**Quick connector for slot 8 aluminium profiles**

**Who it is for**
- Fitters who build machine frames, benches and guards from 40 mm square aluminium profile.
- They join the sawn end of a strut to the side of a post at a right angle. Preparing each joint by machine costs them time and fixes its position.

**Goals**
- No drilling, tapping or milling of either profile: saw, fit, tighten.
- A strut can be added between two posts of a finished frame.
- Anything placed in an upright slot stays there while the fitter fetches the strut.
- The joint can be slackened, moved along the post and tightened again.
- Each connector arrives as one set, with nothing loose in the bag.

**Must fit**
- Slot I8 in both profiles: mouth 8.2 mm (8.0 at the tightest), lips 4.5 mm thick, floor 12.25 mm below the face. The slot is 20 mm wide under the lips, and its floor is flat over at least 8 mm.
- The fitter's hexagon keys to ISO 2936, plain and ball-ended, up to 6 mm.

**Targets**
- A joint carries 1,300 N in any direction, and separately 60 N·m of bending. It may use more than one connector.
- Once tightened, nothing stands out of the slots.
- Once tightened, the connector takes up no more than 45 mm of the strut's slot, measured from its end.

**Environment**
- Indoors, with damp air in storage and oily hands and profiles. No rust in normal use.

**Volume and cost**
- 200,000 connectors a year.
- A mid-priced product: frames use them by the hundred, so cost matters, but a joint that slips costs more.

**Open**
- Processes and suppliers.

## Design

## What an oily joint asks of the screw

The joint has to hold by friction, since neither profile may be machined. On oily aluminium I count on a coefficient of 0.1, so 1,300 N of sliding load needs 13 kN of clamping. I want at least half as much again.

I use two connectors per joint, in opposite slots of the strut. With one alone, only friction would keep the strut from twisting about its screw. An M6 screw tightened to 14 N·m gives about 14 / (0.19 × 0.006) = 12.3 kN. Two give 24.6 kN, which slips at about 2.5 kN.

At the same stress an M5 pair slips at about 1.7 kN, only 1.3 times the load. An M8 needs a bore of about 8.4 mm, which leaves too little wall in the part around it, as shown below.

## Getting a grip on a sawn end

| Way to hold the strut | Verdict |
|---|---|
| Screw into the profile's core | Needs a tapped core and an access hole through the post |
| Bracket in the corner | Stands outside the slots |
| Sleeve that cuts its own thread along the strut's slot | Needs only a key; chosen |

| Way to hold the post | Verdict |
|---|---|
| Nut slid in from the profile's end | Can't be added to a finished frame |
| Quarter-turn nut, 8 mm wide | Loads each lip over 8 mm of slot: 6,150 / 8 = 770 N/mm |
| Long nut that rolls in through the mouth | Loads each lip over 22.4 mm: 275 N/mm on average; chosen |

The screw runs from inside the strut's slot, through the sleeve and into the nut. Its head bears on the sleeve's inner end. To add a strut to a finished frame, the fitter slides the screw back, moves the strut in sideways and pushes the screw forward into the waiting nut. The sleeve therefore ends flush with the strut and has no flange.

## A 9.92 mm circle decides the diameters

The largest circle that touches the slot's floor and both lip corners is 9.92 mm across. Three sizes follow:

- **Thread core, 9.8 mm.** It just passes, even with the mouth at its tightest, where the circle shrinks to 9.81 mm. The 12 mm crests bite about 1 mm into floor and lips.
- **Pilot collar, 9.4 mm, with a 9.6 mm bead.** The bead guides the sleeve with 0.3 mm of play.
- **Screw head, 9 mm.** A standard M6 socket head is 10 mm and would not enter, so the screw is a special.

The core also rules out M8: (9.8 − 8.4) / 2 leaves a wall of 0.7 mm. The M6 bore of 6.4 mm leaves 1.7 mm.

## The sleeve as its own tap

A 6 mm cross hole through both walls breaks the first, tapered turns. Its edges cut, and it takes the chips. At full diameter the thread meets aluminium along 11.2 mm of its circumference, over 20 mm of length. With 82% of the pitch filled, the shear is 12,300 / (11.2 × 0.82 × 20) = 67 MPa, against a shear yield of about 0.58 × 200 = 116 MPa if the profile is 6063-T66.

The thread is left-hand. Tightening the screw drags the sleeve round with the head. A right-hand thread would then wind out of the strut; this one winds inward.

The driving hexagon shares its hole with the screw. A 5 mm hexagon would block an M6 screw, and an 8 mm one would leave almost no wall. A 6 mm key fits a hexagon of 6.1 mm, with 1.4 mm of wall from its corners to the thread's root.

The weakest section is beside the cross hole, where 20 mm² remain: 12,300 / 20 = 615 MPa. That calls for hardened and tempered steel.

## Screw length: between the nut and the slot's floor

With the sleeve flush, its 31 mm and the 3.7 mm to the nut use up 34.7 mm of screw. A 40 mm screw enters the nut by 5.3 mm. A 35 mm screw barely reaches it, and a 45 mm one hits the slot's floor at 43.25 mm.

After the lead-ins, about 4.1 mm of full thread carries the load. In the nut this gives 12,300 / (π × 6 × 4.1 × 0.875) = 180 MPa of shear.

Tension in the screw is 12,300 / 20.1 = 610 MPa before twisting is added. Class 8.8 yields at about 640 MPa, so the screw is class 10.9. Under the head, 20.4 mm² of contact carries about 600 MPa.

## A nut that rolls in and stays put

The nut is 7.5 mm high, so it passes edgewise through the mouth. At 13.2 mm wide it can't stand on edge in a 12.25 mm slot, so its flanks curve to let it roll upright on the way in. A 7.8 mm rib then lies in the mouth and keeps the nut from turning.

A sprung 5 mm ball stands 1.4 mm out of the back. The gap to the floor is 1.05 mm, so the floor presses the ball in by 0.35 mm. At 70,000 × 0.35⁴ / (8 × 3.85³ × 3) = 0.77 N/mm and 4.0 mm of total compression, the spring pushes with 3.1 N on a nut that weighs 0.1 N. The ball can sink flush for rolling in, at about 3.9 N.

Across the screw hole the nut bends under 6,150 N × 3.25 mm = 20 N·m. Over the 9.45 × 7.5 mm beside the hole, that is about 225 MPa.

## Pieces at 200,000 sets a year

| Piece | Material | Process | What it asks of the shape |
|---|---|---|---|
| Cutting sleeve | 42CrMo4 | Turned, threaded, broached, cross-drilled, hardened, tempered, zinc plated | A recess where the broach runs out; a pilot hole slightly over the hexagon's flats |
| Slot nut | C45 | Cut off cold-drawn bar, drilled, tapped, tumbled, nickel plated, staked | One section throughout, rounded corners, a flat back to drill |
| Screw | 23MnB4, class 10.9 | Cold-headed, thread-rolled, tempered, nickel plated | Rounded head, fillet and short plain neck |
| Spring | Stainless 304 (1.4301) | Coiled from hard-drawn wire | Closed ends, not solid with the ball flush |
| Ball | Stainless 420 | Bought, 5 mm | Standard size |

The volume pays for a drawn section and for heading tools for the special screw.

## From loose pieces to one set

1. Lay the plated nut with its pocket up; drop in spring and ball.
2. Stake the rim over the ball and check that the ball returns.
3. Pass the screw through the sleeve from the collar's end.
4. Run the nut on, rib toward the sleeve, leaving 1 mm.

## Check against the brief

| Target | Verdict |
|---|---|
| No machining of profiles | Not shown yet: the sleeve is meant to cut its own thread; driving torque to be worked out against what a 6 mm key can give, then tested |
| Strut into a finished frame | To be tested: the nut rolls in with an estimated 0.1 mm to spare |
| Stays in an upright slot | Met: pressed with 3.1 N against lips and floor, at a friction of 0.1 the nut holds 0.6 N and weighs 0.1 N |
| Slacken and move | Met: one turn back frees the joint |
| Arrives as one set | Met: screw and nut hold the sleeve |
| Keys up to 6 mm | Met for size, 5 and 6 mm; a ball-ended 5 mm key at 14 N·m is to be tested |
| 1,300 N | To be tested: slip is estimated at 2.5 kN, but lip strength is unproven; the lips' bending under the nut must be worked out first |
| 60 N·m | To be tested: the faces should stay shut to about 24,600 × 0.040 / 6 = 164 N·m |
| Nothing outside the slots | Met: the sleeve lies 1.3 mm under the face |
| 45 mm of slot | Met: 37 mm |
| No rust | To be tested; plated or stainless throughout |
| Cost | Not costed |

These weak spots stay open:

- **Lip pressure.** It averages 130 MPa, but the screw sits 4 mm off the nut's middle to make room for the ball. The short end may see twice that, 260 MPa, and bed in, as 6063-T66 yields at about 200 MPa. Screws are retightened after the first loading, but that is no cure: the short end must grow.
- **Thread engagement.** It is short, so the sleeve must never be sunk below flush. Only the fitter's eye stops it there; a stop for the driving key has yet to be designed.
- **Twist.** Friction and the second set resist it. A 7.8 mm nose in the post's slot would leave only 0.4 mm of wall round the hexagon. The torque at which the joint slips is still to be calculated.
- **Nut direction.** The two screws are 25.4 mm apart, so the nuts' 15.5 mm long ends must not face each other. The fitting instructions must show this.
- **Ball retention.** The staked rim overlaps the ball by 0.25 mm along the nut, but by less than 0.1 mm at the flanks. Before release, the least overlap within tolerances needs a sum.

design.py (build123d, millimetres) builds the pieces and their assembly, and ends with product, the parts list, where each made piece names the folder of its shop programs. Its other words: bodies: what moves as one, the first standing still; joints: a tree, each at 0 in the pose drawn; after: joints that move first; stops: copies that meet at the end of a range; springs: their two ends; order: each copy with the way it comes from, and how far; show: about six seconds of the product at work; stands: false if it is held, hung or bolted down; mounted: what a wall, door or bench holds; set: formed after fitting; comes_out: pulls right out; part_of: the larger machine; yearly: how many are made in a year; spec: the ratings, loads, sizes and flows of such a product.

FILE: design.py
"""Automatic quick connector: joins two slot 8 aluminium profiles at a right angle."""
from math import ceil, dist, radians, sqrt, tan

from build123d import *


# The profiles: slot I8 (mouth 8.2, floor 12.25 under the face); its floor is taken as 8 wide or more
SLOT_LIP = 4.5

# Roll-in nut for slot I8: the rib's face lies on z = 0, the slot runs along y
NUT_LENGTH = 23
NUT_WIDTH = 13.2
NUT_HEIGHT = 7.5
NUT_SHORT_END = 7.5  # from the screw's axis
RIB_WIDTH = 7.8  # lies in the mouth of slot I8
RIB_HEIGHT = 0.8
RIB_R = 0.5
RIB_FOOT_R = 0.2
WING_R = 0.4  # tips of the shoulders
WING_SWEEP = 121  # from the shoulder round into the flank
BACK_WIDTH = 4.4
BACK_R = 1.5
NUT_EDGE_R = 0.3
NUT_SINK_D = 6.2

# Sprung ball in the nut's back
BALL_D = 5  # only its crown stands out
BALL_OFFSET = 10.5  # from the screw's axis
BALL_PROUD = 1.4
POCKET_D = 5.1
POCKET_DEPTH = 3.7  # its step stops the ball before the spring is solid
WELL_D = 4.4  # guides the spring
WELL_DEPTH = 6.7
STAKE_LIP = 0.6  # depth of the rim that closes over the ball
STAKE_D = 6.2  # mark of the ring punch, which runs out in the flanks
STAKE_DEPTH = 0.4
SPRING_D = 4.2
SPRING_WIRE = 0.35
SPRING_COILS = 3
SPRING_FREE = 7.5

# Cutting sleeve: the end toward the nut lies on z = 0
SLEEVE_D = 12  # left-hand thread, cuts its way along slot I8
SLEEVE_LENGTH = 31  # driven in flush with the profile's end
SLEEVE_PITCH = 1.5
THREAD_DEPTH = 1.1  # the core passes between the lips and the floor of slot I8
THREAD_ROOT = 0.2  # width of the groove's floor
THREAD_ANGLE = 50
END_D = 9.6  # face of the drive end
END_CHAMFER = 0.8  # from that face up to the last crest
COLLAR_D = 9.4  # pilots the sleeve in the slot
COLLAR_LENGTH = 4.5
STEP_LENGTH = 1.2  # cone from the collar up to the first crest
LEAD_D = 11.4  # the first turns are tapered like a tap's
LEAD_LENGTH = 4.5
BEAD_D = 9.6
BEAD_WIDTH = 0.7
BEAD_RAMP = 0.3
BEAD_R = 0.3
CROSS_D = 6  # its edges cut the thread; through the far wall too
CROSS_FROM_END = 6.5
BORE_D = 6.4  # clears M6 to ISO 273 fine
BORE_SINK_D = 6.8  # clears the fillet under the screw's head
DRIVE_AF = 6.1  # takes a 6 mm key to ISO 2936
DRIVE_DEPTH = 8
DRIVE_SINK_D = 7.3  # leads in broach and key
PILOT_D = 6.2  # the hexagon is broached from this hole
RECESS_D = 7.2  # the broach runs out here and its chips fall free
RECESS_WIDTH = 2

# Fully threaded M6 screw with a slim head that passes along the slot: it bears on z = 0
SCREW_D = 6  # the rolled M6 thread is drawn plain
SCREW_PITCH = 1
SCREW_LENGTH = 40
TIP_CHAMFER = 0.6
HEAD_D = 9
HEAD_HEIGHT = 6
HEAD_R = 1
NECK_R = 0.25  # both edges under the head
NECK_LENGTH = 1.5  # plain, between head and thread
SOCKET_AF = 5.05  # takes a 5 mm key to ISO 2936
SOCKET_DEPTH = 3.5
SOCKET_SINK_D = 5.9

# As packed: the nut is run on loosely; turns are about the screw's axis
PACKED_GAP = 1  # between rib and sleeve
SLEEVE_TURN = -35
SCREW_TURN = 25

BALL_SUNK = BALL_D / 2 - BALL_PROUD  # its centre, under the nut's back
BALL_Z = BALL_SUNK - NUT_HEIGHT
MOUTH_R = sqrt((BALL_D / 2) ** 2 - BALL_SUNK**2)
BALL_TRAVEL = POCKET_DEPTH - BALL_SUNK - sqrt((BALL_D / 2) ** 2 - (WELL_D / 2) ** 2)
FLOOR_Z = WELL_DEPTH - NUT_HEIGHT
SEAT_Z = BALL_Z + sqrt((BALL_D / 2) ** 2 - (SPRING_D / 2 - SPRING_WIRE) ** 2)  # the ball nests in the end coil
SPRING_FITTED = FLOOR_Z - SEAT_Z
BEAD_Z = SLEEVE_LENGTH - BEAD_WIDTH
COLLAR_Z = SLEEVE_LENGTH - COLLAR_LENGTH
LEAD_Z = COLLAR_Z - STEP_LENGTH
CROSS_Z = SLEEVE_LENGTH - CROSS_FROM_END
RECESS_Z = DRIVE_DEPTH + RECESS_WIDTH / 2
HEAD_Z = PACKED_GAP + SLEEVE_LENGTH
LIP_GAP = SLOT_LIP - RIB_HEIGHT  # between rib and sleeve in a fitted joint
AXIS_HEIGHT = NUT_WIDTH / 2


def nut_section():
    """The cold-drawn bar: rib, shoulders, curved flanks and back."""
    rib = (RIB_WIDTH / 2, 0)
    foot = (RIB_WIDTH / 2, -RIB_HEIGHT)
    shoulder = (NUT_WIDTH / 2 - WING_R, -RIB_HEIGHT)
    heel = (BACK_WIDTH / 2, -NUT_HEIGHT)
    with BuildSketch() as section:
        with BuildLine():
            Polyline((0, 0), rib, foot, shoulder)
            tip = JernArc(shoulder, (1, 0), WING_R, -WING_SWEEP)
            TangentArc(tip @ 1, heel, tangent=tip % 1)
            Line(heel, (0, -NUT_HEIGHT))
            mirror(about=Plane.YZ)
        make_face()
        for corner, radius in ((rib, RIB_R), (foot, RIB_FOOT_R), (heel, BACK_R)):
            fillet([v for v in section.vertices() if dist((abs(v.X), v.Y), corner) < 0.001], radius)
    return section.sketch


def make_nut(staked=True):
    with BuildPart() as nut:
        with BuildSketch(Plane.XZ.offset(-NUT_SHORT_END)):
            add(nut_section())
        extrude(amount=NUT_LENGTH)
        fillet(nut.faces().filter_by(Axis.Y).edges(), NUT_EDGE_R)
        CounterSinkHole(SCREW_D / 2, NUT_SINK_D / 2, counter_sink_angle=90)  # M6
        back = Plane((0, -BALL_OFFSET, -NUT_HEIGHT))
        on_back = (Align.CENTER, Align.CENTER, Align.MIN)
        lip = STAKE_LIP if staked else 0
        with Locations(back):
            Cylinder(WELL_D / 2, WELL_DEPTH, align=on_back, mode=Mode.SUBTRACT)
        with Locations(back.offset(lip)):
            Cylinder(POCKET_D / 2, POCKET_DEPTH - lip, align=on_back, mode=Mode.SUBTRACT)
        if staked:
            with Locations(back):
                Cone(MOUTH_R, POCKET_D / 2, lip, align=on_back, mode=Mode.SUBTRACT)
                Torus(STAKE_D / 2, STAKE_DEPTH, mode=Mode.SUBTRACT)
    return nut.part


def make_ball():
    with BuildPart() as ball:
        Sphere(BALL_D / 2)
    return ball.part


def make_spring():
    with BuildPart() as spring:
        with BuildSketch():
            Circle(SPRING_D / 2)
            Circle(SPRING_D / 2 - SPRING_WIRE, mode=Mode.SUBTRACT)
        extrude(amount=SPRING_FITTED)
    return spring.part


def thread_groove():
    """One left-hand turn of the sleeve's groove, from z = 0."""
    root = SLEEVE_D / 2 - THREAD_DEPTH
    height = THREAD_DEPTH + 0.1  # runs out past the crests
    mouth = THREAD_ROOT / 2 + height * tan(radians(THREAD_ANGLE / 2))
    with BuildPart() as groove:
        with BuildLine():
            Helix(SLEEVE_PITCH, SLEEVE_PITCH, root, lefthand=True)
        with BuildSketch(Plane.XZ):
            Polygon((root, -THREAD_ROOT / 2), (root + height, -mouth),
                    (root + height, mouth), (root, THREAD_ROOT / 2), align=None)
        sweep(is_frenet=True)
    return groove.part


def make_sleeve():
    groove = thread_groove()
    with BuildPart() as sleeve:
        with BuildSketch(Plane.XZ) as outline:
            Polygon((0, 0), (END_D / 2, 0), (SLEEVE_D / 2, END_CHAMFER),
                    (SLEEVE_D / 2, LEAD_Z - LEAD_LENGTH), (LEAD_D / 2, LEAD_Z), (COLLAR_D / 2, COLLAR_Z),
                    (COLLAR_D / 2, BEAD_Z - BEAD_RAMP), (BEAD_D / 2, BEAD_Z),
                    (BEAD_D / 2, SLEEVE_LENGTH), (0, SLEEVE_LENGTH), align=None)
            fillet(outline.vertices().group_by(Axis.Y)[-1].sort_by(Axis.X)[-1], BEAD_R)
        revolve(axis=Axis.Z)
        with Locations([(0, 0, turn * SLEEVE_PITCH) for turn in range(ceil(COLLAR_Z / SLEEVE_PITCH))]):
            add(groove, mode=Mode.SUBTRACT)
        with Locations(Plane.XY.offset(SLEEVE_LENGTH)):
            CounterSinkHole(BORE_D / 2, BORE_SINK_D / 2, SLEEVE_LENGTH - RECESS_Z, counter_sink_angle=90)
        with Locations(Plane.YX):
            CounterSinkHole(PILOT_D / 2, DRIVE_SINK_D / 2, counter_sink_angle=90)
        with Locations((0, 0, RECESS_Z)):
            Cylinder(RECESS_D / 2, RECESS_WIDTH, mode=Mode.SUBTRACT)
        with BuildSketch():
            RegularPolygon(DRIVE_AF / 2, 6, major_radius=False)
        extrude(amount=DRIVE_DEPTH, mode=Mode.SUBTRACT)
        with Locations(Plane.XZ.shift_origin((0, 0, CROSS_Z))):
            Hole(CROSS_D / 2)
    return sleeve.part


def make_screw():
    with BuildPart() as screw:
        with BuildSketch(Plane.XZ) as outline:
            Polygon((0, -SCREW_LENGTH), (SCREW_D / 2 - TIP_CHAMFER, -SCREW_LENGTH),
                    (SCREW_D / 2, TIP_CHAMFER - SCREW_LENGTH), (SCREW_D / 2, 0),
                    (HEAD_D / 2, 0), (HEAD_D / 2, HEAD_HEIGHT), (0, HEAD_HEIGHT), align=None)
            fillet(outline.vertices().group_by(Axis.Y)[-2], NECK_R)
            fillet(outline.vertices().group_by(Axis.Y)[-1].sort_by(Axis.X)[-1], HEAD_R)
        revolve(axis=Axis.Z)
        top = Plane.XY.offset(HEAD_HEIGHT)
        with BuildSketch(top):
            RegularPolygon(SOCKET_AF / 2, 6, major_radius=False)
        extrude(amount=-SOCKET_DEPTH, mode=Mode.SUBTRACT)
        with Locations(top):
            Cone(0, SOCKET_SINK_D / 2, SOCKET_SINK_D / 2, align=(Align.CENTER, Align.CENTER, Align.MAX), mode=Mode.SUBTRACT)
    return screw.part


if __name__ == "__main__":
    lying = Location((0, 0, AXIS_HEIGHT), (0, 90, 0))  # the pieces' z runs along x
    assembly = Compound(children=[
        lying * make_nut(),  # Slot nut-1
        lying * Location((0, -BALL_OFFSET, SEAT_Z)) * make_spring(),  # Spring-1
        lying * Location((0, -BALL_OFFSET, BALL_Z)) * make_ball(),  # Ball-1
        lying * Location((0, 0, PACKED_GAP), (0, 0, SLEEVE_TURN)) * make_sleeve(),  # Cutting sleeve-1
        lying * Location((0, 0, HEAD_Z), (0, 0, SCREW_TURN)) * make_screw(),  # Screw-1
    ])

SHUT = -360 * PACKED_GAP / SCREW_PITCH  # the screw's turn that draws the sleeve onto the nut
OPEN = SHUT + 360 * LIP_GAP / SCREW_PITCH  # the one that makes room for the lips
OFF = 360 * (SCREW_LENGTH - HEAD_Z) / SCREW_PITCH  # and the one at which it leaves the nut
LAST_TURN = OFF - 360
SLEEVE_PLAY = PACKED_GAP + SCREW_PITCH * LAST_TURN / 360  # along the screw, while the nut is still on

product = {
    "name": "Automatic quick connector for slot 8 profiles",
    "yearly": 200000,
    "part_of": "aluminium profile frame",
    "stands": False,
    "mounted": ["Slot nut-1"],  # in the cross profile; once fitted, the butting profile holds the sleeve too
    "pieces": {
        "Slot nut": {"folder": "slot_nut", "material": "steel C45", "finish": "nickel", "set": True,
                     "threads": [{"male": False, "d": SCREW_D, "pitch": SCREW_PITCH, "from": [0, 0, 0], "to": [0, 0, -NUT_HEIGHT]}]},
        "Spring": {"folder": "spring", "material": "stainless steel 304", "finish": "stainless steel"},
        "Ball": {"bought": f"BALL {BALL_D}", "material": "stainless steel 420", "finish": "stainless steel"},
        "Cutting sleeve": {"folder": "cutting_sleeve", "material": "alloy steel 42CrMo4", "finish": "zinc steel"},
        "Screw": {"folder": "screw", "material": "bolt steel 23MnB4", "finish": "nickel",
                  "threads": [{"male": True, "d": SCREW_D, "pitch": SCREW_PITCH, "from": [0, 0, -NECK_LENGTH], "to": [0, 0, -SCREW_LENGTH]}]},
    },
    "bodies": {"nut": ["Slot nut-1", "Spring-1"], "ball": ["Ball-1"], "screw": ["Screw-1"], "sleeve": ["Cutting sleeve-1"]},
    "joints": [
        {"name": "clamp", "type": "screw", "on": "nut", "moves": "screw", "at": [0, 0, AXIS_HEIGHT], "axis": [1, 0, 0],
         "pitch": SCREW_PITCH, "range": [SHUT, OFF], "comes_out": True},
        # The sleeve also slides right off the loose screw, and screws left-handed into its profile
        {"name": "sleeve", "type": "turn-slide", "on": "screw", "moves": "sleeve", "at": [0, 0, AXIS_HEIGHT], "axis": [1, 0, 0],
         "range": [-SLEEVE_PLAY, 0], "after": {"clamp": LAST_TURN}},
        {"name": "ball", "type": "slide", "on": "nut", "moves": "ball", "at": [BALL_Z, -BALL_OFFSET, AXIS_HEIGHT], "axis": [1, 0, 0],
         "range": [0, BALL_TRAVEL]},
    ],
    "stops": [
        # Out of the frame; in it the profiles meet first, with the sleeve LIP_GAP short of the nut
        {"joint": "clamp", "at": SHUT, "between": ["Cutting sleeve-1", "Slot nut-1"]},
        {"joint": "sleeve.slide", "at": 0, "between": ["Cutting sleeve-1", "Screw-1"]},
        {"joint": "sleeve.slide", "at": -SLEEVE_PLAY, "between": ["Cutting sleeve-1", "Slot nut-1"]},
        {"joint": "ball", "at": 0, "between": ["Ball-1", "Slot nut-1"]},
        {"joint": "ball", "at": BALL_TRAVEL, "between": ["Ball-1", "Slot nut-1"]},
    ],
    "springs": [{"copy": "Spring-1", "from": ["nut", [FLOOR_Z, -BALL_OFFSET, AXIS_HEIGHT]],
                 "to": ["ball", [SEAT_Z, -BALL_OFFSET, AXIS_HEIGHT]]}],
    "order": [
        # Spring and ball drop into the upturned nut, whose rim is then staked over the ball
        {"put": ["Ball-1"]},
        {"put": ["Spring-1"], "from": [1, 0, 0], "travel": 10},
        {"put": ["Slot nut-1"], "from": [1, 0, 0], "travel": 8},
        {"put": ["Cutting sleeve-1"], "from": [1, 0, 0], "travel": 15},
        {"put": ["Screw-1"], "from": [1, 0, 0], "travel": 45},
    ],
    "show": [
        {"move": {"ball": BALL_PROUD}, "seconds": 0.5},
        {"move": {"ball": 0}, "seconds": 0.5},
        {"move": {"clamp": OPEN + 360, "sleeve.turn": -OPEN - 360}, "seconds": 2},
        {"move": {"sleeve.turn": -OPEN - 720}, "seconds": 1},
        {"move": {"clamp": 0, "sleeve.turn": -360}, "seconds": 2},
    ],
    "spec": {
        "size": [47, NUT_LENGTH, NUT_WIDTH],
        "grams": 35,
        "mates": [["Slot nut-1", "slot nut I8"], ["Cutting sleeve-1", "self-cutting left-hand thread for slot I8"],
                  ["Cutting sleeve-1", "hex key 6"], ["Screw-1", "hex key 5"]],
        "loads": [{"on": "Cutting sleeve-1", "newtons": 750, "way": [1, 0, 0], "at": [HEAD_Z - SLEEVE_LENGTH / 2, 0, AXIS_HEIGHT]},
                  {"joint": "clamp", "newton_metres": 14}],
    },
}
